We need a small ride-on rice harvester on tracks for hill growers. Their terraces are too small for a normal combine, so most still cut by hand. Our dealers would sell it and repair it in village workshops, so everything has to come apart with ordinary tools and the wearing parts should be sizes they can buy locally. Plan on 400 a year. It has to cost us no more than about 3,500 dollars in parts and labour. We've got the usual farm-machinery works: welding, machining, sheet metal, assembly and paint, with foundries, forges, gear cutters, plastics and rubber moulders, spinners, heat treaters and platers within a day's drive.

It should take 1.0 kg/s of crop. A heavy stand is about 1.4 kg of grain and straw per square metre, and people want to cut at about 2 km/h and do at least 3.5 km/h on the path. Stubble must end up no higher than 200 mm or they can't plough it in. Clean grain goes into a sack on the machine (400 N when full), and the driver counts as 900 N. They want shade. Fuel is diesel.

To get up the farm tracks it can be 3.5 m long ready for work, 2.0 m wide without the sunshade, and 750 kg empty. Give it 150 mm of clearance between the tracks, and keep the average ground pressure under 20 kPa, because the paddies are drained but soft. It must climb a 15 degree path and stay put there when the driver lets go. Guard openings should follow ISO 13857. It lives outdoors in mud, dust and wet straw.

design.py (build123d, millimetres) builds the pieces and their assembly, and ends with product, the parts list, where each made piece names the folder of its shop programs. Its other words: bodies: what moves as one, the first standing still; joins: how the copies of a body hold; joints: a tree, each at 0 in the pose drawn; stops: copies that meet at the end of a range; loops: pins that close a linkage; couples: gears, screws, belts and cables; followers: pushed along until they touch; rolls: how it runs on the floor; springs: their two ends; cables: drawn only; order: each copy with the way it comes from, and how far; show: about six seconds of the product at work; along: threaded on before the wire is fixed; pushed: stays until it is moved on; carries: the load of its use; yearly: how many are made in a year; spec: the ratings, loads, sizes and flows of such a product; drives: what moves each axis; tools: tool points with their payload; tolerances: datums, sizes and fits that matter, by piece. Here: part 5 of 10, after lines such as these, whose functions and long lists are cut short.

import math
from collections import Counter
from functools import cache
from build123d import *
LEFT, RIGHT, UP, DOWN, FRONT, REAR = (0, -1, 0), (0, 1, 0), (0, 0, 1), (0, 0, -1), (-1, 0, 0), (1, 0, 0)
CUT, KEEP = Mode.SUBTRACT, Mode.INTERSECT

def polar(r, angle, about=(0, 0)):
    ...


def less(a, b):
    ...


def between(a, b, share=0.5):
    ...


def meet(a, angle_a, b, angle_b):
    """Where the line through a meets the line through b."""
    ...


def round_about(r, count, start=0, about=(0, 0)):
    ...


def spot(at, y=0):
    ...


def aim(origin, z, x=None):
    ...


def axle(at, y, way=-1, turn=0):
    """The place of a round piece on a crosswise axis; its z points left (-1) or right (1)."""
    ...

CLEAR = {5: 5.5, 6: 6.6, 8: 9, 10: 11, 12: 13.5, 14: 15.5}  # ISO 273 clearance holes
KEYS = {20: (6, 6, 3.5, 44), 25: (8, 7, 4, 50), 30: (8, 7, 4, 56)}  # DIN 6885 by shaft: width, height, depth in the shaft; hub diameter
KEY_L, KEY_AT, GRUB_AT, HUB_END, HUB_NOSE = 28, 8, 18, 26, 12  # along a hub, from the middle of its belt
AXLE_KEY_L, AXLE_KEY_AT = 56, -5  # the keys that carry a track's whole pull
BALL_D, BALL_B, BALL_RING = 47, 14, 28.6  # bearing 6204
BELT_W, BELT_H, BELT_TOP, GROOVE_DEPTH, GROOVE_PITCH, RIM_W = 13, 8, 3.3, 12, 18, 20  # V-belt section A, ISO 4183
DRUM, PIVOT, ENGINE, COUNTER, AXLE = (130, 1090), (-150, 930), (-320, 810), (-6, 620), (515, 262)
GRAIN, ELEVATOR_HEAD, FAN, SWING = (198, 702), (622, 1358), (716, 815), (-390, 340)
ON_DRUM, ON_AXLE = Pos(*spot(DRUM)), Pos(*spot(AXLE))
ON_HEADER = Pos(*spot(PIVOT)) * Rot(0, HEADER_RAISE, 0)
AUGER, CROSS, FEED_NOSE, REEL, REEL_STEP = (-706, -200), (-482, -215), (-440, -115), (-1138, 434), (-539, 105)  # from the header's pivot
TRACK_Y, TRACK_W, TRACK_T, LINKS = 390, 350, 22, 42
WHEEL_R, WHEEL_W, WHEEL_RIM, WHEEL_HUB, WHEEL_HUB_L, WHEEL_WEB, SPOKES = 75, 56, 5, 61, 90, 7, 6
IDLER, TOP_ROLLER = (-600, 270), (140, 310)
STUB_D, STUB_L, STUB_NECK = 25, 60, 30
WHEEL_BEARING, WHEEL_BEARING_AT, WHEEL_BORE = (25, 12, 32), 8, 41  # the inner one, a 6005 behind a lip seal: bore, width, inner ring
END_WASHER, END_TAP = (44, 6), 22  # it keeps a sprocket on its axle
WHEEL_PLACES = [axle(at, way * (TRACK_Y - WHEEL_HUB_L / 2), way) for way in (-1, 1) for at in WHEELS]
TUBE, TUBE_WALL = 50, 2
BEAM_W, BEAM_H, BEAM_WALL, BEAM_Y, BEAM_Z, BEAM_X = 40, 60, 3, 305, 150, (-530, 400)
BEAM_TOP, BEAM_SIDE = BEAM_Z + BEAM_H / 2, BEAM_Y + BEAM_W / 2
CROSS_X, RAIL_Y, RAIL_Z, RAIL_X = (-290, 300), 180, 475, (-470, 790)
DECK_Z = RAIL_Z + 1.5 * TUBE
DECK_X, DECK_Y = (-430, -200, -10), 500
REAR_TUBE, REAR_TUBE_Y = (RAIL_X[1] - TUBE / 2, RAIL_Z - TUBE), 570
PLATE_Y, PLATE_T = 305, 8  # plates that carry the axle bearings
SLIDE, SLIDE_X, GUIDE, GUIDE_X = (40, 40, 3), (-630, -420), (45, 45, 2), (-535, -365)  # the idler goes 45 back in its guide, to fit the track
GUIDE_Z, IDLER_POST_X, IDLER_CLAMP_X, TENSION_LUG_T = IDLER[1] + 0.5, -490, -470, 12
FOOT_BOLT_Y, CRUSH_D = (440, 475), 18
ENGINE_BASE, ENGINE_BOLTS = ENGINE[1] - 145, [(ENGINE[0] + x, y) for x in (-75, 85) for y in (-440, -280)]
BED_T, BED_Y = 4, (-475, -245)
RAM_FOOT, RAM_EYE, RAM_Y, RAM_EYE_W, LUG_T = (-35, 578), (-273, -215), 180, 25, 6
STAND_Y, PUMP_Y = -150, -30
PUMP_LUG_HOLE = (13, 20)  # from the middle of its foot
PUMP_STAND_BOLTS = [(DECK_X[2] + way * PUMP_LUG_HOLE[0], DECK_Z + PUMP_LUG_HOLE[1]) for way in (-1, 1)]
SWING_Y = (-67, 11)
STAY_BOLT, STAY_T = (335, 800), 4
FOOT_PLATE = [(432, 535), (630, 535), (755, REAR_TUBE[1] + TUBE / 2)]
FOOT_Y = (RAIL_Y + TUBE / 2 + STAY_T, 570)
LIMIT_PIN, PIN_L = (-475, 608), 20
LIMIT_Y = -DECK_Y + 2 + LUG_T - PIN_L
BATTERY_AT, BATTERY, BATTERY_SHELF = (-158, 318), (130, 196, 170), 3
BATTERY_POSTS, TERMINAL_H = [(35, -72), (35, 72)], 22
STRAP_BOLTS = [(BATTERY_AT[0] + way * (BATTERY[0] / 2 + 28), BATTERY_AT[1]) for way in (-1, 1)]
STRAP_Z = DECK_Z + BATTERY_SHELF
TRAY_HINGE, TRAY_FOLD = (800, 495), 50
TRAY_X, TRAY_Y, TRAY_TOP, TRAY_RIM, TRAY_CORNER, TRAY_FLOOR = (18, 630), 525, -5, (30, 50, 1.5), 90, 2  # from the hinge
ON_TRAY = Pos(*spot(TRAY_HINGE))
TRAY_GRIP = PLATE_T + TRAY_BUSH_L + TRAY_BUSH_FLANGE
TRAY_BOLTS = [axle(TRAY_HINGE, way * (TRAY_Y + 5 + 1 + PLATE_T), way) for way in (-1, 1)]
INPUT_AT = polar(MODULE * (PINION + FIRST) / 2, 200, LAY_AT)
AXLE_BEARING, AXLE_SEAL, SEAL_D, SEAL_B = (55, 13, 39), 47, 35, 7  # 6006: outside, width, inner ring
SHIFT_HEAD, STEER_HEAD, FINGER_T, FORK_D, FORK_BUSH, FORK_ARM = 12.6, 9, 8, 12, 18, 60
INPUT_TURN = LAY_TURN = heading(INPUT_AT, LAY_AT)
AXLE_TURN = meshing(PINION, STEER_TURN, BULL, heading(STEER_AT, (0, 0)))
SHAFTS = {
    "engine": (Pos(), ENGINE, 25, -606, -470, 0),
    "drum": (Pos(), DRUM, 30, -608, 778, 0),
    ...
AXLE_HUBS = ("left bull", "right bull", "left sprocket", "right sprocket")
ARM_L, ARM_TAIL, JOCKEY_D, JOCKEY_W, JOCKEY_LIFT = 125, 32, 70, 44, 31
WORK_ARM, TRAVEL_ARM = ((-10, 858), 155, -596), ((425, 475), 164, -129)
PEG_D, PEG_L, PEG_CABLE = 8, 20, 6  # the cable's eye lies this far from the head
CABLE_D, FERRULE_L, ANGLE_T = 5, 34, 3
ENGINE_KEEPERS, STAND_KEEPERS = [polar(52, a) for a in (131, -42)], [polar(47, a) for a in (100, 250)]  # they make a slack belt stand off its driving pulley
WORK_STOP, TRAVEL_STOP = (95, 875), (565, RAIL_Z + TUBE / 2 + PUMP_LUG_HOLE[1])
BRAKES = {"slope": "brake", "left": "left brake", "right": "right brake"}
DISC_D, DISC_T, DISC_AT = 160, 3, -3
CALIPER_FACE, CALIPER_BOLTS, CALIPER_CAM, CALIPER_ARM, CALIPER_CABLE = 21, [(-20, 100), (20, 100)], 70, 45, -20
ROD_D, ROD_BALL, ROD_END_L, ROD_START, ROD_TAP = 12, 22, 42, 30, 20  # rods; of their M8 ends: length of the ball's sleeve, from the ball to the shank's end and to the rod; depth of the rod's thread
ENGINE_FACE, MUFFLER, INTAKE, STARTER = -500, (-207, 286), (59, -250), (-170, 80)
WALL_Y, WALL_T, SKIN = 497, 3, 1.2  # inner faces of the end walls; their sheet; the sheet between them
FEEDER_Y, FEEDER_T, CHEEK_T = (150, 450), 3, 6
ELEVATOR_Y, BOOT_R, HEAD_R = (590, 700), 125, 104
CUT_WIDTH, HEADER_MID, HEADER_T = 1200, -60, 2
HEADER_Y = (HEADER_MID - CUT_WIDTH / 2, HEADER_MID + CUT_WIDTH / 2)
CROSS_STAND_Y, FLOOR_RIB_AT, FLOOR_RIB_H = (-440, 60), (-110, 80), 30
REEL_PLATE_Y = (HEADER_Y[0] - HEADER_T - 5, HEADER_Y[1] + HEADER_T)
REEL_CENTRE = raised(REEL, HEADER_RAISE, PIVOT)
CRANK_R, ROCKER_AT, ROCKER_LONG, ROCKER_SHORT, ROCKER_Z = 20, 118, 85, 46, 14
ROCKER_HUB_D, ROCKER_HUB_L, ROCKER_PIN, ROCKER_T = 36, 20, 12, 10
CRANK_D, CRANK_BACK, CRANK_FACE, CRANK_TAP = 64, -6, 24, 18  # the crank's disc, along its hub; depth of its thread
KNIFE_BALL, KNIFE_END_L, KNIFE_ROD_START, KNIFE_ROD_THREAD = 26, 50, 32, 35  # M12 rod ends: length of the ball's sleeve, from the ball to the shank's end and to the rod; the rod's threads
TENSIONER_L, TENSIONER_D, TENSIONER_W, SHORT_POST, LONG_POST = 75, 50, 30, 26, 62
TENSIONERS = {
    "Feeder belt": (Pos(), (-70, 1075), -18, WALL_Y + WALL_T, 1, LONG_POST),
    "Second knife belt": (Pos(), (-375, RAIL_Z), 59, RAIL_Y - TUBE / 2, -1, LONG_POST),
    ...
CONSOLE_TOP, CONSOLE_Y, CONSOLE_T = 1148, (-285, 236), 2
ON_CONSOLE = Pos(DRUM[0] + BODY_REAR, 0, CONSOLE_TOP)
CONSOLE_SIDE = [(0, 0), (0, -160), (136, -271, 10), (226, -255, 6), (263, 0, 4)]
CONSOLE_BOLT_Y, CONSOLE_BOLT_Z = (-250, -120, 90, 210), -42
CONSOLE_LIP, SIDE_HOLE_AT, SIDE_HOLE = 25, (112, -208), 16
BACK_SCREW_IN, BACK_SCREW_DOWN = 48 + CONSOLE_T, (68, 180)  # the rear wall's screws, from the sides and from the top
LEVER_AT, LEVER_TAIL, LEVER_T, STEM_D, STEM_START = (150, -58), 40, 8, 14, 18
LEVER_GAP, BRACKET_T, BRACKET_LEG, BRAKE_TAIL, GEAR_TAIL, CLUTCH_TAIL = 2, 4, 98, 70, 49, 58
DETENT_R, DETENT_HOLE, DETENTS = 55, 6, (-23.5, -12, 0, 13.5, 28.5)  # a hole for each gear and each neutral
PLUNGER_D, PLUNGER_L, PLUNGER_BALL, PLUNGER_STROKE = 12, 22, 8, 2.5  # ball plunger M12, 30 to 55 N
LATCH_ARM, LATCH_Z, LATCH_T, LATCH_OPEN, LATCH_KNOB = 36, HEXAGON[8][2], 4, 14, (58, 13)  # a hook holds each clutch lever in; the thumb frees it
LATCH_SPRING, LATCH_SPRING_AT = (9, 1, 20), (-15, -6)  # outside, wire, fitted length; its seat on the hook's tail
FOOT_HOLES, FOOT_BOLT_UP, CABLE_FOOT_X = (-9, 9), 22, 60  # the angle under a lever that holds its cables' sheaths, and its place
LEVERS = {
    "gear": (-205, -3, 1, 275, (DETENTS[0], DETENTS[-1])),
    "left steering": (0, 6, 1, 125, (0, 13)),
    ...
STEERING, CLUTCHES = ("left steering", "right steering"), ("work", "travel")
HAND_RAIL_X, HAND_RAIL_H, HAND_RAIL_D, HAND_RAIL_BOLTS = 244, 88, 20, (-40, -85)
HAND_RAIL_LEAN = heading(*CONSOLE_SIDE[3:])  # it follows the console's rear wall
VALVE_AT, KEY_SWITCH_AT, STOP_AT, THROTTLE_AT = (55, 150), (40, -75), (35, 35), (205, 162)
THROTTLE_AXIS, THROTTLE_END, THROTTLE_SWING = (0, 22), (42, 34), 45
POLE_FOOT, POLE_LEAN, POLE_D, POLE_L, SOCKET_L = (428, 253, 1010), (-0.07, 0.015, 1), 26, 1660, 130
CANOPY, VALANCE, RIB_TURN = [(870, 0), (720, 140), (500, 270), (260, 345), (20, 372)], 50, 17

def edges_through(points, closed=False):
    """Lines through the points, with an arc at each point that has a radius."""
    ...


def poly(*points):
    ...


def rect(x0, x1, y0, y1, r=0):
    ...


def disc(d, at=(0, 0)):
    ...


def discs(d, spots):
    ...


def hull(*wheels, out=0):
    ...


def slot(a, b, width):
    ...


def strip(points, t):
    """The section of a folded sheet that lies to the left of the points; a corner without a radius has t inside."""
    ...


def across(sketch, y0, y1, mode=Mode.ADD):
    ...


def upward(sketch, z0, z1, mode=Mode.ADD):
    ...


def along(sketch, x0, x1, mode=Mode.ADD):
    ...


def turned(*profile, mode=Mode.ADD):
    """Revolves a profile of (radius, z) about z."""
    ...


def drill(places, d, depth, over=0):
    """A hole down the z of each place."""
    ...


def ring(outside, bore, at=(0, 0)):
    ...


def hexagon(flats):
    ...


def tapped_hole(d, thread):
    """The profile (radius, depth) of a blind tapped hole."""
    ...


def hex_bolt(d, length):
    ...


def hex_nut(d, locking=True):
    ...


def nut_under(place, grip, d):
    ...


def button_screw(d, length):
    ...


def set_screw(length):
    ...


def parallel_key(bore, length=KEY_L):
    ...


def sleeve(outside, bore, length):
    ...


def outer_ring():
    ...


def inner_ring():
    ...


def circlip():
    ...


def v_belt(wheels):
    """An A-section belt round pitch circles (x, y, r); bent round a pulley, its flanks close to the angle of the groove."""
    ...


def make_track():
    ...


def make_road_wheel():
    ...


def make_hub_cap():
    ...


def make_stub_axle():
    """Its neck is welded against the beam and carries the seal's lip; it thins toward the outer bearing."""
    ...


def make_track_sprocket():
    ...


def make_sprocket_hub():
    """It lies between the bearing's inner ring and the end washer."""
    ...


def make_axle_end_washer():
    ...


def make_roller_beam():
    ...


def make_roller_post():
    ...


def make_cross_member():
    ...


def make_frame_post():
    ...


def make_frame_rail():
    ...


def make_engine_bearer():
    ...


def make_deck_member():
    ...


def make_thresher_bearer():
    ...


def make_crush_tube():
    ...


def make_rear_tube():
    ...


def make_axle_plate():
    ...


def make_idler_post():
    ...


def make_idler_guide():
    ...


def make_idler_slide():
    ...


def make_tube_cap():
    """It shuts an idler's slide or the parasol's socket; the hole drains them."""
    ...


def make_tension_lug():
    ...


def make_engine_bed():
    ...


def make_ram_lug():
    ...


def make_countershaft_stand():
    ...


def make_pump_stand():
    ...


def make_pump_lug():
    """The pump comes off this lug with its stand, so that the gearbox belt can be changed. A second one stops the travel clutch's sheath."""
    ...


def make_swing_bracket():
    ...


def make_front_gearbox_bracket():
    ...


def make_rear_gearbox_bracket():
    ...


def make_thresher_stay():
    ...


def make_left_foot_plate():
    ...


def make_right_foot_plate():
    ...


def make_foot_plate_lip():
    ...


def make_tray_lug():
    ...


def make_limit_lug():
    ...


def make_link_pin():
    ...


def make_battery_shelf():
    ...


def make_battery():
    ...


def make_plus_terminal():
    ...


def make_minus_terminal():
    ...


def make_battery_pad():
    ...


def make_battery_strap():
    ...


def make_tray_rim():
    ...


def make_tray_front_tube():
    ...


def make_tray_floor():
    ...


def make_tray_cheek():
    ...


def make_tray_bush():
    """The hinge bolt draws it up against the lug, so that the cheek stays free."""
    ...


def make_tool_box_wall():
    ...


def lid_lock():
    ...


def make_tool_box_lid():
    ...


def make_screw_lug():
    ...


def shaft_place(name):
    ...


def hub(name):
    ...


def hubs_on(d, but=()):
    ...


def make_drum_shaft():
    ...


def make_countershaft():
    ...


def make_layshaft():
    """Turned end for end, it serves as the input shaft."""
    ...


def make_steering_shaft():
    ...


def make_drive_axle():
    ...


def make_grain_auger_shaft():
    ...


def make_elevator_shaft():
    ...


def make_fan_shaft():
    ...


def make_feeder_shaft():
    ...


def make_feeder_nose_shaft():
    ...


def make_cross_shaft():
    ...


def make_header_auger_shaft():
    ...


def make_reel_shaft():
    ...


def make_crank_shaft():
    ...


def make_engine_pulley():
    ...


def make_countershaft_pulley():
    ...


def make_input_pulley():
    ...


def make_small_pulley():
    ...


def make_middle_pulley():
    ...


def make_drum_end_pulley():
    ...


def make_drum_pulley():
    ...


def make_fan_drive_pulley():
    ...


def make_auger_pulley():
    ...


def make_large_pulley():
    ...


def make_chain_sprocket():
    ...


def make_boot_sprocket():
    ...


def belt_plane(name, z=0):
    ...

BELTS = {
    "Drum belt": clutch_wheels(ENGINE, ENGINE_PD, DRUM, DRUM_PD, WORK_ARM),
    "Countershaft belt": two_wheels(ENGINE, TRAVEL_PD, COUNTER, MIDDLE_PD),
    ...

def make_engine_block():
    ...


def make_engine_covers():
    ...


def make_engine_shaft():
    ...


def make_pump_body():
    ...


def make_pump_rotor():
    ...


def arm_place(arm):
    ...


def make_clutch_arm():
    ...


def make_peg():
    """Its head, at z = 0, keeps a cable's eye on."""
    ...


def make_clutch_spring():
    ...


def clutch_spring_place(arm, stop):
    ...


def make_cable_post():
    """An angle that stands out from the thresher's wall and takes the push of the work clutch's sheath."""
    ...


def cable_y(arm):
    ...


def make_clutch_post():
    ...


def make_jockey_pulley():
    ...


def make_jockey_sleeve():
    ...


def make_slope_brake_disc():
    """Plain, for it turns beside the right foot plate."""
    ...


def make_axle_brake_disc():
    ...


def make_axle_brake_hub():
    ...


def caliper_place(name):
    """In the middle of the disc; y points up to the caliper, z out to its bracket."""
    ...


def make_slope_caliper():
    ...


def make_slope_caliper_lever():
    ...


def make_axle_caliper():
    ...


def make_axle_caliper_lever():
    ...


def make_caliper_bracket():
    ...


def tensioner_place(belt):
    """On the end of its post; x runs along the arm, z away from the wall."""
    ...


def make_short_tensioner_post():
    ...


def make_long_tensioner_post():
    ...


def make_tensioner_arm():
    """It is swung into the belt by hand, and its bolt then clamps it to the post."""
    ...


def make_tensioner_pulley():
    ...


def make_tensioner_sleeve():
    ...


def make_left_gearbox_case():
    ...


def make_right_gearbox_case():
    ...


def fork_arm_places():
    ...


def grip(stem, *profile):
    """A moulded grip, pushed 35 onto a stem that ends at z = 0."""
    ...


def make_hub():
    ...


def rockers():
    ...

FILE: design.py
def small_units():
    """The places of the UCFL204 units, with the thickness that their bolts pass."""
    return [
        (axle(COUNTER, -WALL_Y - WALL_T), WALL_T),
        (axle(COUNTER, STAND_Y), LUG_T),
        (axle(GRAIN, ELEVATOR_Y[1] + 3, 1), 3),
        *[(axle(ELEVATOR_HEAD, y, way, 60), 2) for y, way in zip(ELEVATOR_Y, (-1, 1))],
        *[(ON_HEADER * axle(FEED_NOSE, y + way * FEEDER_T, way, 14), FEEDER_T) for y, way in zip(FEEDER_Y, (-1, 1))],
        *[(ON_HEADER * axle(CROSS, y, -1, 90), LUG_T) for y in CROSS_STAND_Y],
        (ON_HEADER * axle(AUGER, HEADER_Y[0] - HEADER_T), HEADER_T),
        (ON_HEADER * axle(AUGER, HEADER_Y[1] + HEADER_T + 3, 1), 3),
        (axle(REEL_CENTRE, REEL_PLATE_Y[1] + 5, 1), 5),
    ]


def large_units():
    return [(axle(at, way * y, way), grip_l) for at, y, grip_l in ((AXLE, PLATE_Y + PLATE_T, PLATE_T), (DRUM, WALL_Y + WALL_T, WALL_T)) for way in (-1, 1)]


def crank_unit():
    return ON_HEADER * axle(CROSS, HEADER_Y[0] - HEADER_T, -1, 90)


def eccentric_unit():
    return axle(REEL_CENTRE, REEL_PLATE_Y[0])


# ---- Console, levers and rods


def lever_place(name):
    """z points right, through the lever's plate toward its bracket."""
    return ON_CONSOLE * axle(LEVER_AT, LEVERS[name][0] + STEM_D / 2, 1)


def stem_place(name):
    y, lean, *_ = LEVERS[name]
    return ON_CONSOLE * aim(spot(LEVER_AT, y), spot(polar(1, 90 - lean)), RIGHT) * Pos(0, 0, STEM_START)


def gate(name):
    """The slot in the console, whose ends stop the lever."""
    y, lean, _, _, swing = LEVERS[name]
    ends = []
    for angle, way in zip(swing, (-1, 1)):
        tilt = math.radians(lean + angle)
        x = way * max(way * height * math.tan(tilt) for height in (-LEVER_AT[1], -LEVER_AT[1] - CONSOLE_T))
        ends.append(LEVER_AT[0] + x + way * STEM_D / 2 / math.cos(tilt))
    return rect(*ends, y - STEM_D / 2 - 1.5, y + STEM_D / 2 + 1.5, 2)


def rail_legs():
    return CONSOLE_Y[0] + CONSOLE_T + HAND_RAIL_D / 2, CONSOLE_Y[1] - CONSOLE_T - HAND_RAIL_D / 2


def rail_bolts():
    return [polar(run, HAND_RAIL_LEAN, (HAND_RAIL_X, 0)) for run in HAND_RAIL_BOLTS]


def make_console_top():
    y0, y1 = CONSOLE_Y[0] + CONSOLE_T, CONSOLE_Y[1] - CONSOLE_T
    with BuildPart() as top:
        across(strip([between(CONSOLE_SIDE[4], CONSOLE_SIDE[3], 0.82), CONSOLE_SIDE[4], (0, 0), (0, -65)], CONSOLE_T), y0, y1)
        upward([*map(gate, LEVERS), *[slot((HAND_RAIL_X, y), (HAND_RAIL_X, y + way * 20), HAND_RAIL_D + 1.5) for y, way in zip(rail_legs(), (-1, 1))]], -CONSOLE_T, 0, CUT)
        upward([*discs(22.5, [KEY_SWITCH_AT, STOP_AT]), Pos(*VALVE_AT) * rect(-16, 16, -7, 7, 3), *discs(CLEAR[6], [*valve_screws(), THROTTLE_AT])], -CONSOLE_T, 0, CUT)
        for at in map(latch_at, CLUTCHES):
            upward([disc(CLEAR[8], at), Pos(*at) * Pos(LATCH_SPRING_AT[0], LATCH_SPRING_AT[1] - LATCH_SPRING[2]) * rect(-10.2, 10.2, -LUG_T - 0.2, 0.2)], -CONSOLE_T, 0, CUT)
        along(discs(CLEAR[8], [(y, CONSOLE_BOLT_Z) for y in CONSOLE_BOLT_Y]), 0, CONSOLE_T, CUT)
        drill(back_screws(), CLEAR[6], CONSOLE_T + 1, 1)
    return top.part


@cache
def make_console_side():
    with BuildPart() as side:
        across(poly(*CONSOLE_SIDE), 0, CONSOLE_T)
        across([*discs(CLEAR[6], rail_bolts()), disc(SIDE_HOLE, SIDE_HOLE_AT)], 0, CONSOLE_T, CUT)
    return side.part


@cache
def make_console_lip():
    corner = CONSOLE_SIDE[4][0] - 1, 0
    with BuildPart() as lip:
        across(poly((0, 0), (0, -CONSOLE_LIP), meet(corner, HAND_RAIL_LEAN, (0, -CONSOLE_LIP), 0), (*corner, 3)), 0, SKIN)
    return lip.part


def back_screws():
    """On the rear wall, x toward the nearer side."""
    return [aim(spot(polar(-down, HAND_RAIL_LEAN, CONSOLE_SIDE[4]), y - way * BACK_SCREW_IN), spot(polar(1, HAND_RAIL_LEAN - 90)), (0, way, 0)) for y, way in zip(CONSOLE_Y, (-1, 1)) for down in BACK_SCREW_DOWN]


def lever_bracket(foot=None):
    """It hangs from the console; a leg reaches down to the cable foot, if the lever has one."""
    with BuildPart() as bracket:
        upward([rect(-32, 32, LEVER_AT[1] + CONSOLE_T, 0), disc(64)], 0, BRACKET_T)
        if foot:
            upward(hull((0, 0, 32), (foot, BRACKET_LEG - FOOT_BOLT_UP, 21)), 0, BRACKET_T)
            upward(discs(CLEAR[6], [(foot + x, BRACKET_LEG - FOOT_BOLT_UP) for x in FOOT_HOLES]), 0, BRACKET_T, CUT)
        upward(disc(10.3), 0, BRACKET_T, CUT)
    return bracket.part


def make_gear_lever_bracket():
    holes = [polar(DETENT_R, 90 + angle) for angle in DETENTS]
    with BuildPart() as bracket:
        add(lever_bracket())
        upward(hull((0, 0, 32), (*holes[0], 12), (*holes[2], 12), (*holes[-1], 12)) - disc(20), 0, BRACKET_T)
        upward(discs(DETENT_HOLE, holes), 0, BRACKET_T, CUT)
    return bracket.part


def make_lever_bracket():
    """Turned over, it serves a steering lever."""
    return lever_bracket(CABLE_FOOT_X)


@cache
def make_cable_foot():
    out = PEG_L - PEG_CABLE + LEVER_GAP
    with BuildPart() as foot:
        along(strip([(0, -out - 11), (0, 0), (-FOOT_BOLT_UP - 10, 0)], BRACKET_T), -21, 21)
        upward(discs(CLEAR[6], [(x, -FOOT_BOLT_UP) for x in FOOT_HOLES]), -BRACKET_T, 0, CUT)
        across(discs(CLEAR[8], [(x, -out) for x in FOOT_HOLES]), -BRACKET_T, 0, CUT)
    return foot.part


def foot_place(name):
    return lever_place(name) * Pos(-CABLE_FOOT_X if name in STEERING else CABLE_FOOT_X, BRACKET_LEG, LEVER_T + LEVER_GAP)


def foot_bolts():
    return [foot_place(name) * aim((x, -FOOT_BOLT_UP, -BRACKET_T), DOWN) for name in (*STEERING, *CLUTCHES) for x in FOOT_HOLES]


def lever_plate(rods=(), pegs=()):
    with BuildPart() as plate:
        upward([hull((0, 0, 34), (x, 0, 11)) for x in (*rods, *pegs)], 0, LEVER_T)
        upward([disc(10.3), *[disc(8, (x, 0)) for x in rods], *[disc(PEG_D + 0.2, (x, 0)) for x in pegs]], 0, LEVER_T, CUT)
    return plate.part


def make_gear_lever_plate():
    with BuildPart() as plate:
        add(lever_plate([GEAR_TAIL]))
        upward(hull((0, 0, 34), (0, DETENT_R, 14)) - disc(20), 0, LEVER_T)
        upward(disc(PLUNGER_D, (0, DETENT_R)), 0, LEVER_T, CUT)
    return plate.part


def make_plunger_body():
    with BuildPart() as body:
        upward(disc(PLUNGER_D), -PLUNGER_L, 0)
        chamfer(body.edges().filter_by(GeomType.CIRCLE), 1)
        upward(disc(PLUNGER_BALL + 0.1), -14, 0, CUT)
        upward(rect(-PLUNGER_D, PLUNGER_D, -1, 1), -PLUNGER_L, 2.5 - PLUNGER_L, CUT)
    return body.part


def make_plunger_ball():
    with BuildPart() as ball:
        with Locations((0, 0, PLUNGER_STROKE - PLUNGER_BALL / 2)):
            Sphere(PLUNGER_BALL / 2)
    return ball.part


def plunger_place():
    """Its ball rests in the edge of the first gear's hole."""
    sunk = (PLUNGER_BALL - math.sqrt(PLUNGER_BALL**2 - DETENT_HOLE**2)) / 2
    return lever_place("gear") * Pos(0, DETENT_R, LEVER_T + LEVER_GAP + sunk - PLUNGER_STROKE)


def latch_at(name):
    """In line with the lever's slot, so that the belt's pull cannot open the hook."""
    y, lean, *_ = LEVERS[name]
    return LEVER_AT[0] + (LATCH_Z - LEVER_AT[1]) * math.tan(math.radians(lean)) - LATCH_ARM, y


def latches():
    return [ON_CONSOLE * Pos(*latch_at(name), 0) for name in CLUTCHES]


@cache
def make_latch():
    """The lever's stem rides up its long nose, and the tooth falls in behind it."""
    side, (x, y) = STEM_D / 2 + 0.05, LATCH_SPRING_AT
    tooth = LATCH_ARM + side + 0.05
    tongue = [(x - 2.5, y), (x - 2.5, y - 5), (x + 2.5, y - 5), (x + 2.5, y)]
    with BuildPart() as latch:
        upward([disc(22), poly((x - 6, 5, 4), (x - 6, y), *tongue, (14, y), (26, side), (tooth, side), (tooth, -2), (tooth + 4, -2), (72, 3), (72, 22, 8), (26, 22, 10), (0, 10))], 0, LATCH_T)
        upward([disc(8.2), disc(PEG_D + 0.2, LATCH_KNOB)], 0, LATCH_T, CUT)
    return latch.part


def latch_spring_seats():
    """On each lug's face, z toward the hook; the tip of the lug's screw centres the spring."""
    return [latch * aim((LATCH_SPRING_AT[0], LATCH_SPRING_AT[1] - LATCH_SPRING[2], LATCH_Z + LATCH_T / 2), RIGHT, FRONT) for latch in latches()]


@cache
def make_latch_spring():
    outside, wire, length = LATCH_SPRING
    return sleeve(outside, outside - 2 * wire, length)

@cache
def make_steering_lever_plate():
    """Its rod draws the dog pinion out; in the last quarter of the stroke its cable brakes that track."""
    return lever_plate([LEVER_TAIL, -LEVER_TAIL], [-BRAKE_TAIL])


@cache
def make_clutch_lever_plate():
    return lever_plate(pegs=[CLUTCH_TAIL])


def peg_x(name):
    return -BRAKE_TAIL if name in STEERING else CLUTCH_TAIL


def sheath_stops():
    """By the body that its cable pulls: the place on each stop's outer face, z toward the sheath, and the stop's thickness."""
    foot = lambda lever, hole=0: (foot_place(lever) * aim((FOOT_HOLES[hole], 0, PEG_CABLE - PEG_L - LEVER_GAP), RIGHT, REAR), BRACKET_T)
    far = lambda at, arm, t: (aim(spot(at, cable_y(arm)), REAR, UP), t)
    return {
        "left brake": [foot("left steering")],
        "right brake": [foot("right steering")],
        "slope brake": [foot("travel")],
        "travel clutch": [foot("travel", 1), far(TRAVEL_STOP, TRAVEL_ARM, LUG_T)],
        "work clutch": [foot("work"), far(WORK_STOP, WORK_ARM, ANGLE_T)],
    }


def adjusters():
    return [stop for stops in sheath_stops().values() for stop in stops]


@cache
def make_long_stem():
    return sleeve(STEM_D, 0, LEVERS["gear"][3])


@cache
def make_short_stem():
    return sleeve(STEM_D, 0, LEVERS["work"][3])


def make_gear_knob():
    return grip(STEM_D, (15, -35), (16.5, -33), (18, 15, 60), (29, 52, 8), (24, 66, 5), (10, 68))


def make_clutch_grip():
    return grip(STEM_D, (12, -35), (20, -5, 80), (32, 50, 80), (30, 100, 25), (12, 112))


@cache
def make_steering_grip():
    return grip(STEM_D, (14, -35), (20, 0, 60), (19, 45, 10), (6, 45))


def hand_rail_line():
    y0, y1 = rail_legs()
    return [(y0, -105), (y0, HAND_RAIL_H, 70), (y1, HAND_RAIL_H, 40), (y1, -105)]


def make_hand_rail():
    with BuildPart() as rail:
        sweep(Plane((*hand_rail_line()[0], 0), REAR, RIGHT) * ring(HAND_RAIL_D, HAND_RAIL_D - 4), Wire(edges_through(hand_rail_line())))
        along(discs(CLEAR[6], [(z, 0) for z in HAND_RAIL_BOLTS]), *CONSOLE_Y, CUT)
    return rail.part


def rail_screws():
    return [ON_CONSOLE * axle(at, y, way) for y, way in zip(CONSOLE_Y, (-1, 1)) for at in rail_bolts()]


def valve_screws():
    return [(VALVE_AT[0], VALVE_AT[1] + way * 26) for way in (-1, 1)]


def make_valve_body():
    with BuildPart() as body:
        upward(rect(-30, 30, -36, 36, 6), -95, 0)
        upward([rect(-18, 18, -8, 8), *discs(6, [less(at, VALVE_AT) for at in valve_screws()])], -24, 0, CUT)
        across(disc(8.1, (0, -14)), -14, 14, CUT)
    return body.part


def make_valve_lever():
    with BuildPart() as lever:
        across(disc(8, (0, -14)), -13, 13)
        upward(disc(10), -12, 45)
    return lever.part


def make_valve_knob():
    return grip(10, (17, -35), (17, -27), (12, -23), (16, -15), (11, -9), (15, 7, 8), (6, 16))


def panel_switch(*head):
    with BuildPart() as switch:
        turned((0, -50), (10, -50), (10, -12), (11, -12), (11, 0), (15, 0), (15, 4), *head)
    return switch.part


def make_key_switch():
    return panel_switch((9, 6), (9, 9), (0, 9))


def make_stop_button():
    return panel_switch((10, 4), (10, 12), (20, 12), (20, 18), (12, 24), (0, 25))


@cache
def make_switch_nut():
    with BuildPart() as nut:
        upward(hexagon(27) - disc(22), 0, 4)
    return nut.part


def make_throttle():
    with BuildPart() as throttle:
        upward(rect(-20, 20, -14, 8, 4), 0, 14)
        across(disc(34, THROTTLE_AXIS), -9, 9)
        across(disc(8, THROTTLE_AXIS), -3, 9, CUT)
        upward(disc(6), 0, 10, CUT)
    return throttle.part


def make_throttle_knob():
    with BuildPart() as knob:
        across(disc(8, THROTTLE_AXIS), -3, 9)
        across(slot(THROTTLE_AXIS, THROTTLE_END, 10), 9, 13)
        across(disc(28, THROTTLE_END), 13, 31)
    return knob.part


def ball_places():
    """The balls of each rod, two by two; z runs out from the face that they are bolted to."""
    tails = [lever_place(name) * Pos(LEVERS[name][2] * (LEVER_TAIL if name in STEERING else GEAR_TAIL), 0, 0) * Rot(180, 0, 0) for name in list(LEVERS)[:3]]
    arms = [arm * Pos(0, FORK_ARM, PLATE_T) for arm in fork_arm_places()]
    cranks = [hub(name) * Pos(-CRANK_R, 0, CRANK_FACE) for name in ("main crank", "second crank")]
    ends = [rocker * Pos(0, -ROCKER_SHORT, ROCKER_T) for rocker in rockers()]
    return [[face * Pos(0, 0, ball / 2) for face in pair] for ball, pairs in ((ROD_BALL, zip(tails, arms)), (KNIFE_BALL, zip(ends, cranks))) for pair in pairs]


def rod_ends():
    """Each rod end points at the other, with its eye square to its bolt."""
    places = []
    for pair in ball_places():
        for ball, other in (pair, pair[::-1]):
            way = (other.position - ball.position).normalized()
            places.append(aim(ball.position, way, Plane(ball).z_dir.cross(way)))
    return places


def rod_start(k):
    """The three rods of the levers come first, then the two of the knives."""
    return ROD_START if k < 3 else KNIFE_ROD_START


def rod_length(k):
    a, b = ball_places()[k]
    return round((a.position - b.position).length) - 2 * rod_start(k)


def rod_place(k):
    return rod_ends()[2 * k] * Pos(0, 0, rod_start(k))


def tapped_rod(k):
    length = rod_length(k)
    with BuildPart() as rod:
        upward(disc(ROD_D), 0, length)
        for end, way in ((0, 1), (length, -1)):
            turned(*[(r, end + way * depth) for r, depth in tapped_hole(8, ROD_TAP)], mode=CUT)
    return rod.part


def make_gear_rod():
    return tapped_rod(0)


def make_left_steering_rod():
    return tapped_rod(1)


def make_right_steering_rod():
    return tapped_rod(2)


def make_main_knife_rod():
    return sleeve(ROD_D, 0, rod_length(3))


def make_second_knife_rod():
    return sleeve(ROD_D, 0, rod_length(4))


# ---- Parasol


def pole_place():
    return aim(POLE_FOOT, POLE_LEAN, Vector(RIGHT).cross(Vector(POLE_LEAN)))


def make_parasol_socket():
    with BuildPart() as socket:
        upward(ring(POLE_D + 8, POLE_D + 0.4), 0, SOCKET_L)
        across(disc(8, (0, SOCKET_L - 30)), 0, POLE_D, CUT)
    return socket.part


def make_parasol_frame():
    rim = POLE_L - CANOPY[-1][1] - 8
    with BuildPart() as rib:
        across(strip([(r, rim + z - 4.2, 150) if 0 < k < 4 else (r - 8 * (k == 4), rim + z - 4.2) for k, (r, z) in enumerate(CANOPY)], 4), -2, 2)
        across(slot((14, rim + 30), (CANOPY[2][0] - 30, rim + CANOPY[2][1]), 4), -1.5, 1.5)
    with BuildPart() as frame:
        upward(disc(POLE_D), 0, POLE_L)
        upward(disc(44), rim + 10, rim + 55)  # runner
        add([Rot(0, 0, RIB_TURN + 45 * k) * rib.part for k in range(8)])
        upward(disc(POLE_D - 2), 0, POLE_L - 20, CUT)
    return frame.part


def make_parasol_canopy():
    rim = POLE_L - CANOPY[-1][1] - 8
    gores = lambda out: [Pos(0, 0, rim + z) * poly(*round_about(r, 8, RIB_TURN)) for r, z in [(CANOPY[0][0] + 8 + out, -VALANCE - 1 + out), *[(r + 2 + out, z + 1 + out) for r, z in CANOPY]]]
    with BuildPart() as canopy:
        loft(gores(1), ruled=True)
        loft(gores(0), ruled=True, mode=CUT)
        upward(disc(POLE_D), rim, POLE_L + 10, CUT)
    return canopy.part


if __name__ == "__main__":
    assembly = Compound(children=[
        *[Pos(0, way * BEAM_Y, BEAM_Z) * make_roller_beam() for way in (-1, 1)],  # Roller beam
        *[Pos(x, 0, BEAM_TOP + TUBE / 2) * make_cross_member() for x in CROSS_X],  # Cross member
        *[Pos(x, way * RAIL_Y, BEAM_TOP + TUBE) * make_frame_post() for x in CROSS_X for way in (-1, 1)],  # Frame post
        *[Pos(0, way * RAIL_Y, RAIL_Z) * make_frame_rail() for way in (-1, 1)],  # Frame rail
        Pos(DECK_X[0], 0, DECK_Z - TUBE / 2) * make_engine_bearer(),  # Engine bearer-1
        Pos(DECK_X[1], 0, DECK_Z - TUBE / 2) * make_deck_member(),  # Deck member-1
        Pos(DECK_X[2], 0, DECK_Z - TUBE / 2) * make_thresher_bearer(),  # Thresher bearer-1
        *[Pos(DECK_X[2], way * y, DECK_Z - TUBE) * make_crush_tube() for way in (-1, 1) for y in FOOT_BOLT_Y],  # Crush tube
        Pos(*spot(REAR_TUBE)) * make_rear_tube(),  # Rear tube-1
        *[Pos(TOP_ROLLER[0], way * BEAM_Y, BEAM_TOP) * make_roller_post() for way in (-1, 1)],  # Roller post
        *[Pos(*spot(AXLE, y)) * make_axle_plate() for y in (-PLATE_Y - PLATE_T, PLATE_Y)],  # Axle plate
        *[Pos(IDLER_POST_X, way * BEAM_Y, BEAM_TOP) * make_idler_post() for way in (-1, 1)],  # Idler post
        *[Pos(0, way * BEAM_Y, GUIDE_Z) * make_idler_guide() for way in (-1, 1)],  # Idler guide
        *[Pos(IDLER_CLAMP_X, way * BEAM_Y, GUIDE_Z + GUIDE[1] / 2) * hex_nut(8, False) for way in (-1, 1)],  # M8 weld nut
        *[Pos(GUIDE_X[1], way * BEAM_Y, GUIDE_Z) * make_tension_lug() for way in (-1, 1)],  # Tension lug
        *[Pos(0, way * BEAM_Y, IDLER[1]) * make_idler_slide() for way in (-1, 1)],  # Idler slide
        *[Pos(SLIDE_X[1], way * BEAM_Y, IDLER[1]) * make_tube_cap() for way in (-1, 1)],  # Tube cap
        *[place * make_stub_axle() for place in WHEEL_PLACES],  # Stub axle
        Pos(ENGINE[0], 0, DECK_Z) * make_engine_bed(),  # Engine bed-1
        *[Pos(*spot(RAM_FOOT, y)) * make_ram_lug() for y in (RAM_Y - RAM_EYE_W / 2 - 0.5 - LUG_T, RAM_Y + RAM_EYE_W / 2 + 0.5)],  # Ram lug
        Pos(*spot(COUNTER, STAND_Y)) * make_countershaft_stand(),  # Countershaft stand-1
        Pos(DECK_X[2], PUMP_Y - 2 * LUG_T, DECK_Z) * make_pump_lug(),  # Pump lug-1
        Pos(*spot(COUNTER, PUMP_Y - LUG_T)) * make_pump_stand(),  # Pump stand-1
        *[axle(at, PUMP_Y - 2 * LUG_T) * hex_bolt(8, 30) for at in PUMP_STAND_BOLTS],  # M8x30 bolt with thread lock
        *[axle(at, PUMP_Y, 1, 30) * hex_nut(8) for at in PUMP_STAND_BOLTS],  # M8 lock nut
        *[Pos(*spot(SWING, y)) * make_swing_bracket() for y in SWING_Y],  # Swing bracket
        Pos(*spot(AXLE, -PLATE_T)) * make_front_gearbox_bracket(),  # Front gearbox bracket-1
        Pos(*spot(AXLE, -PLATE_T)) * make_rear_gearbox_bracket(),  # Rear gearbox bracket-1
        *[Pos(*spot(STAY_BOLT, y)) * make_thresher_stay() for y in (-FOOT_Y[0], FOOT_Y[0] - STAY_T)],  # Thresher stay
        Pos(*spot(FOOT_PLATE[0])) * make_left_foot_plate(),  # Left foot plate-1
        Pos(*spot(FOOT_PLATE[0])) * make_right_foot_plate(),  # Right foot plate-1
        *[Pos(*spot(FOOT_PLATE[0], y)) * make_foot_plate_lip() for y in (-FOOT_Y[1], FOOT_Y[1] - 4)],  # Foot plate lip
        *[Pos(*spot(TRAY_HINGE, y)) * make_tray_lug() for y in (-TRAY_Y - 6 - PLATE_T, TRAY_Y + 6)],  # Tray lug
        Pos(*spot(LIMIT_PIN, -DECK_Y + 2)) * make_limit_lug(),  # Limit lug-1
        Pos(*BATTERY_AT, DECK_Z) * make_battery_shelf(),  # Battery shelf-1
        *[Pos(IDLER_CLAMP_X, way * BEAM_Y, IDLER[1] + SLIDE[1] / 2 + 16) * hex_bolt(8, 16) for way in (-1, 1)],  # M8x16 bolt with thread lock
        *[aim((SLIDE_X[1] + LUG_T + 90, way * BEAM_Y, GUIDE_Z), REAR) * hex_bolt(12, 90) for way in (-1, 1)],  # Track tension screw
        *[aim((GUIDE_X[1] + TENSION_LUG_T, way * BEAM_Y, GUIDE_Z), REAR, UP) * hex_nut(12, False) for way in (-1, 1)],  # M12 jam nut
        *[place * Pos(0, 0, WHEEL_HUB_L / 2) * make_road_wheel() for place in WHEEL_PLACES],  # Road wheel
        *[place * sleeve(AXLE_SEAL, STUB_NECK, SEAL_B) for place in WHEEL_PLACES],  # Axle seal
        *[place * Pos(0, 0, WHEEL_BEARING_AT) * sleeve(BALL_D, WHEEL_BEARING[2] + 0.1, WHEEL_BEARING[1]) for place in WHEEL_PLACES],  # Inboard bearing outer ring
        *[place * Pos(0, 0, WHEEL_BEARING_AT) * sleeve(WHEEL_BEARING[2], *WHEEL_BEARING[:2]) for place in WHEEL_PLACES],  # Inboard bearing inner ring
        *[place * Pos(0, 0, WHEEL_HUB_L - BALL_B) * outer_ring() for place in WHEEL_PLACES],  # Shaft bearing outer ring
        *[place * Pos(0, 0, WHEEL_HUB_L - BALL_B) * inner_ring() for place in WHEEL_PLACES],  # Shaft bearing inner ring
        *[place * Pos(0, 0, WHEEL_HUB_L) * circlip() for place in WHEEL_PLACES],  # Circlip
        *[place * Pos(0, 0, WHEEL_HUB_L + 5) * make_hub_cap() for place in WHEEL_PLACES],  # Hub cap
        *[hub(name) * make_track_sprocket() for name in ("left sprocket", "right sprocket")],  # Track sprocket
        *[hub(name) * make_sprocket_hub() for name in ("left sprocket", "right sprocket")],  # Sprocket hub
        *[hub(name) * Pos(0, 0, HUB_END) * make_axle_end_washer() for name in ("left sprocket", "right sprocket")],  # Axle end washer
        *[hub(name) * Pos(0, 0, HUB_END + END_WASHER[1]) * hex_bolt(10, 25) for name in ("left sprocket", "right sprocket")],  # M10x25 bolt with thread lock
        *[Pos(0, way * TRACK_Y, 0) * make_track() for way in (-1, 1)],  # Track
        Pos(*BATTERY_AT, STRAP_Z) * make_battery(),  # Battery-1
        Pos(*BATTERY_AT, STRAP_Z + BATTERY[2]) * Pos(*BATTERY_POSTS[0], 0) * make_plus_terminal(),  # Plus terminal-1
        Pos(*BATTERY_AT, STRAP_Z + BATTERY[2]) * Pos(*BATTERY_POSTS[1], 0) * make_minus_terminal(),  # Minus terminal-1
        Pos(*BATTERY_AT, STRAP_Z + BATTERY[2] - 1) * make_battery_pad(),  # Battery pad-1
        Pos(*BATTERY_AT, STRAP_Z) * Rot(90, 0, 0) * make_battery_strap(),  # Battery strap-1
        *[Pos(*at, STRAP_Z + 2) * hex_bolt(8, 20) for at in STRAP_BOLTS],  # M8x20 bolt with thread lock
        *[nut_under(Pos(*at, STRAP_Z + 2), 2 + BATTERY_SHELF, 8) for at in STRAP_BOLTS],  # M8 lock nut
        ON_TRAY * Pos(0, 0, TRAY_TOP - TRAY_RIM[1] / 2) * make_tray_rim(),  # Tray rim-1
        ON_TRAY * Pos(TRAY_X[0] + TRAY_RIM[0] / 2, 0, TRAY_TOP - TRAY_RIM[1] / 2) * make_tray_front_tube(),  # Tray front tube-1
        ON_TRAY * Pos(0, 0, TRAY_TOP - TRAY_RIM[1] - TRAY_FLOOR) * make_tray_floor(),  # Tray floor-1
        *[ON_TRAY * Pos(0, y, 0) * make_tray_cheek() for y in (-TRAY_Y - 5, TRAY_Y)],  # Tray cheek
        ON_TRAY * Pos(0, 0, TRAY_TOP - TRAY_RIM[1]) * make_tool_box_wall(),  # Tool box wall-1
        ON_TRAY * Pos(*lid_lock(), TRAY_TOP) * make_screw_lug(),  # Screw lug-1
        ON_TRAY * Pos(0, 0, TRAY_TOP) * make_tool_box_lid(),  # Tool box lid-1
        ON_TRAY * Pos(*lid_lock(), TRAY_TOP + 2) * button_screw(6, 8),  # Cover screw with thread lock-1
        *[place * Pos(0, 0, -TRAY_GRIP) * make_tray_bush() for place in TRAY_BOLTS],  # Tray bush
        *[place * Pos(0, 0, -TRAY_GRIP) * Rot(180, 0, 0) * hex_bolt(12, 40) for place in TRAY_BOLTS],  # M12x40 bolt with thread lock
        *[place * hex_nut(12) for place in TRAY_BOLTS],  # M12 lock nut
        Pos(*spot(ENGINE)) * make_engine_block(),  # Engine block-1
        Pos(*spot(ENGINE)) * make_engine_covers(),  # Engine covers-1
        shaft_place("engine") * make_engine_shaft(),  # Engine shaft-1
        *[aim((*at, ENGINE_BASE - BED_T), DOWN) * hex_bolt(10, 25) for at in ENGINE_BOLTS],  # M10x25 bolt with thread lock
        *[Pos(*spot(ENGINE)) * axle(at, ENGINE_FACE - 88) * hex_bolt(8, 100) for at in ENGINE_KEEPERS],  # Belt keeper bolt with thread lock
        shaft_place("drum") * make_drum_shaft(),  # Drum shaft-1
        shaft_place("counter") * make_countershaft(),  # Countershaft-1
        shaft_place("lay") * make_layshaft(),  # Layshaft-1
        ON_AXLE * axle(INPUT_AT, SHAFTS["input"][4], -1, INPUT_TURN) * make_layshaft(),  # Layshaft-2
        shaft_place("steer") * make_steering_shaft(),  # Steering shaft-1
        *[axle(AXLE, way * SHAFTS["right axle"][3], way, AXLE_TURN) * make_drive_axle() for way in (-1, 1)],  # Drive axle
        shaft_place("grain") * make_grain_auger_shaft(),  # Grain auger shaft-1
        shaft_place("elevator") * make_elevator_shaft(),  # Elevator shaft-1
        shaft_place("fan") * make_fan_shaft(),  # Fan shaft-1
        shaft_place("feeder") * make_feeder_shaft(),  # Feeder shaft-1
        shaft_place("feed nose") * make_feeder_nose_shaft(),  # Feeder nose shaft-1
        shaft_place("cross") * make_cross_shaft(),  # Cross shaft-1
        shaft_place("auger") * make_header_auger_shaft(),  # Header auger shaft-1
        shaft_place("reel") * make_reel_shaft(),  # Reel shaft-1
        shaft_place("crank") * make_crank_shaft(),  # Crank shaft-1
        hub("engine") * make_engine_pulley(),  # Engine pulley-1
        hub("counter out") * make_countershaft_pulley(),  # Countershaft pulley-1
        hub("input") * make_input_pulley(),  # Input pulley-1
        hub("drum") * make_drum_pulley(),  # Drum pulley-1
        hub("drum to fan") * make_fan_drive_pulley(),  # Fan drive pulley-1
        *[hub(name) * make_drum_end_pulley() for name in ("drum to feeder", "drum to grain")],  # Drum end pulley
        *[hub(name) * make_small_pulley() for name in ("fan", "cross out", "auger out")],  # Small pulley
        *[hub(name) * make_middle_pulley() for name in ("counter in", "feeder to cross", "feeder to crank", "cross in", "crank in")],  # Middle pulley
        *[hub(name) * make_auger_pulley() for name in ("grain", "auger in")],  # Auger pulley
        *[hub(name) * make_large_pulley() for name in ("feeder", "reel")],  # Large pulley
        *[hub(name) * make_chain_sprocket() for name in ("feeder chain", "feed nose", "elevator", "right feeder chain", "right feed nose")],  # Chain sprocket
        hub("boot") * make_boot_sprocket(),  # Boot sprocket-1
        *[place * Pos(0, 0, KEY_AT) * parallel_key(20) for place in hubs_on(20)],  # Key 6
        axle(COUNTER, PUMP_Y + 14.5, 1) * parallel_key(20),  # Key 6-27
        *[place * Pos(0, 0, KEY_AT) * parallel_key(30) for place in hubs_on(30, AXLE_HUBS)],  # Key 8
        *[hub(name) * Pos(0, 0, AXLE_KEY_AT) * parallel_key(30, AXLE_KEY_L) for name in AXLE_HUBS],  # Axle key
        hub("engine") * Pos((25 - 30) / 2, 0, KEY_AT) * parallel_key(30),  # Key 8-7
        *[place * aim((d / 2 + KEYS[d][1] - KEYS[d][2] + 10, 0, GRUB_AT), REAR) * set_screw(10) for d in KEYS for place in hubs_on(d)],  # Set screw
        *[belt_plane("drum", z) * v_belt(BELTS["Drum belt"]) for z in (-GROOVE_PITCH, 0)],  # Drum belt
        belt_plane("counter in") * v_belt(BELTS["Countershaft belt"]),  # Countershaft belt-1
        belt_plane("input") * v_belt(BELTS["Gearbox belt"]),  # Gearbox belt-1
        belt_plane("fan") * v_belt(BELTS["Fan belt"]),  # Fan belt-1
        belt_plane("feeder") * v_belt(BELTS["Feeder belt"]),  # Feeder belt-1
        belt_plane("grain") * v_belt(BELTS["Grain auger belt"]),  # Grain auger belt-1
        belt_plane("cross in") * v_belt(BELTS["Header belt"]),  # Header belt-1
        belt_plane("crank in") * v_belt(BELTS["Second knife belt"]),  # Second knife belt-1
        belt_plane("auger in") * v_belt(BELTS["Header auger belt"]),  # Header auger belt-1
        belt_plane("auger out") * v_belt(BELTS["Step belt"]),  # Step belt-1
        belt_plane("reel") * v_belt(BELTS["Reel belt"]),  # Reel belt-1
        axle(COUNTER, PUMP_Y, 1) * make_pump_body(),  # Pump body-1
        axle(COUNTER, PUMP_Y, 1) * make_pump_rotor(),  # Pump rotor-1
        *[axle(at, PUMP_Y - LUG_T) * hex_bolt(8, 20) for at in round_about(40, 2, 0, COUNTER)],  # M8x20 bolt with thread lock
        *[arm_place(arm) * make_clutch_arm() for arm in (WORK_ARM, TRAVEL_ARM)],  # Clutch arm
        *[arm_place(arm) * Pos(0, -ARM_TAIL, PEG_L) * Rot(180, 0, 0) * make_peg() for arm in (WORK_ARM, TRAVEL_ARM)],  # Peg
        Pos(*spot(WORK_STOP, cable_y(WORK_ARM))) * make_cable_post(),  # Cable post-1
        *[clutch_spring_place(*ends) * make_clutch_spring() for ends in ((WORK_ARM, WORK_STOP), (TRAVEL_ARM, TRAVEL_STOP))],  # Clutch spring
        Pos(TRAVEL_STOP[0], cable_y(TRAVEL_ARM) - PUMP_LUG_HOLE[0], RAIL_Z + TUBE / 2) * Rot(0, 0, 90) * make_pump_lug(),  # Pump lug-2
        axle(WORK_ARM[0], WORK_ARM[2]) * make_clutch_post(),  # Clutch post-1
        *[place * make_link_pin() for place in (axle(TRAVEL_ARM[0], TRAVEL_ARM[2] - LUG_T, 1), axle(LIMIT_PIN, LIMIT_Y))],  # Link pin
        *[place * Pos(0, 0, LUG_T + 0.4) * circlip() for place in (axle(WORK_ARM[0], WORK_ARM[2]), axle(TRAVEL_ARM[0], TRAVEL_ARM[2] - LUG_T, 1))],  # Circlip
        *[arm_place(arm) * Pos(ARM_L, 0, -JOCKEY_W - 2) * make_jockey_pulley() for arm in (WORK_ARM, TRAVEL_ARM)],  # Jockey pulley
        *[arm_place(arm) * Pos(ARM_L, 0, -JOCKEY_W - 4) * make_jockey_sleeve() for arm in (WORK_ARM, TRAVEL_ARM)],  # Jockey sleeve
        *[arm_place(arm) * Pos(ARM_L, 0, LUG_T) * hex_bolt(12, 70) for arm in (WORK_ARM, TRAVEL_ARM)],  # Jockey bolt
        *[nut_under(arm_place(arm) * Pos(ARM_L, 0, 0), JOCKEY_W + 4, 12) for arm in (WORK_ARM, TRAVEL_ARM)],  # M12 lock nut
        hub("brake") * make_hub(),  # Hub-1
        hub("brake") * Pos(0, 0, DISC_AT) * make_slope_brake_disc(),  # Slope brake disc-1
        *[hub(name) * make_axle_brake_hub() for name in ("left brake", "right brake")],  # Axle brake hub
        *[hub(name) * Pos(0, 0, DISC_AT) * make_axle_brake_disc() for name in ("left brake", "right brake")],  # Axle brake disc
        *[caliper_place(name) * Pos(0, CALIPER_BOLTS[0][1], CALIPER_FACE) * Rot(0, 0, 180 * (name == "slope")) * make_caliper_bracket() for name in BRAKES],  # Caliper bracket
        caliper_place("slope") * make_slope_caliper(),  # Slope caliper-1
        caliper_place("slope") * Pos(0, CALIPER_CAM, 0) * make_slope_caliper_lever(),  # Slope caliper lever-1
        *[caliper_place(name) * make_axle_caliper() for name in ("left", "right")],  # Axle caliper
        *[caliper_place(name) * Pos(0, CALIPER_CAM, 0) * make_axle_caliper_lever() for name in ("left", "right")],  # Axle caliper lever
        *[caliper_place(name) * Pos(*at, CALIPER_FACE + LUG_T) * hex_bolt(8, 20) for name in BRAKES for at in CALIPER_BOLTS],  # M8x20 bolt with thread lock
        *[tensioner_place(belt) * make_long_tensioner_post() for belt in list(TENSIONERS)[:3]],  # Long tensioner post
        *[tensioner_place(belt) * make_short_tensioner_post() for belt in list(TENSIONERS)[3:]],  # Short tensioner post
        *[tensioner_place(belt) * make_tensioner_arm() for belt in TENSIONERS],  # Tensioner arm
        *[tensioner_place(belt) * Pos(TENSIONER_L, 0, LUG_T + 2) * make_tensioner_pulley() for belt in TENSIONERS],  # Tensioner pulley
        *[tensioner_place(belt) * Pos(TENSIONER_L, 0, LUG_T) * make_tensioner_sleeve() for belt in TENSIONERS],  # Tensioner sleeve
        *[tensioner_place(belt) * Pos(TENSIONER_L, 0, 0) * Rot(180, 0, 0) * hex_bolt(10, 55) for belt in TENSIONERS],  # M10x55 bolt
        *[tensioner_place(belt) * Pos(TENSIONER_L, 0, LUG_T + TENSIONER_W + 4) * hex_nut(10) for belt in TENSIONERS],  # M10 lock nut
        *[tensioner_place(belt) * Pos(0, 0, LUG_T) * hex_bolt(10, 25) for belt in TENSIONERS],  # M10x25 bolt with thread lock
        *[Pos(*spot(COUNTER)) * axle(at, STAND_Y) * hex_bolt(10, 55) for at in STAND_KEEPERS],  # M10x55 bolt
        *[nut_under(Pos(*spot(COUNTER)) * axle(at, STAND_Y), LUG_T, 10) for at in STAND_KEEPERS],  # M10 lock nut
        axle(AXLE, 0) * make_left_gearbox_case(),  # Left gearbox case-1
        axle(AXLE, 0) * make_right_gearbox_case(),  # Right gearbox case-1
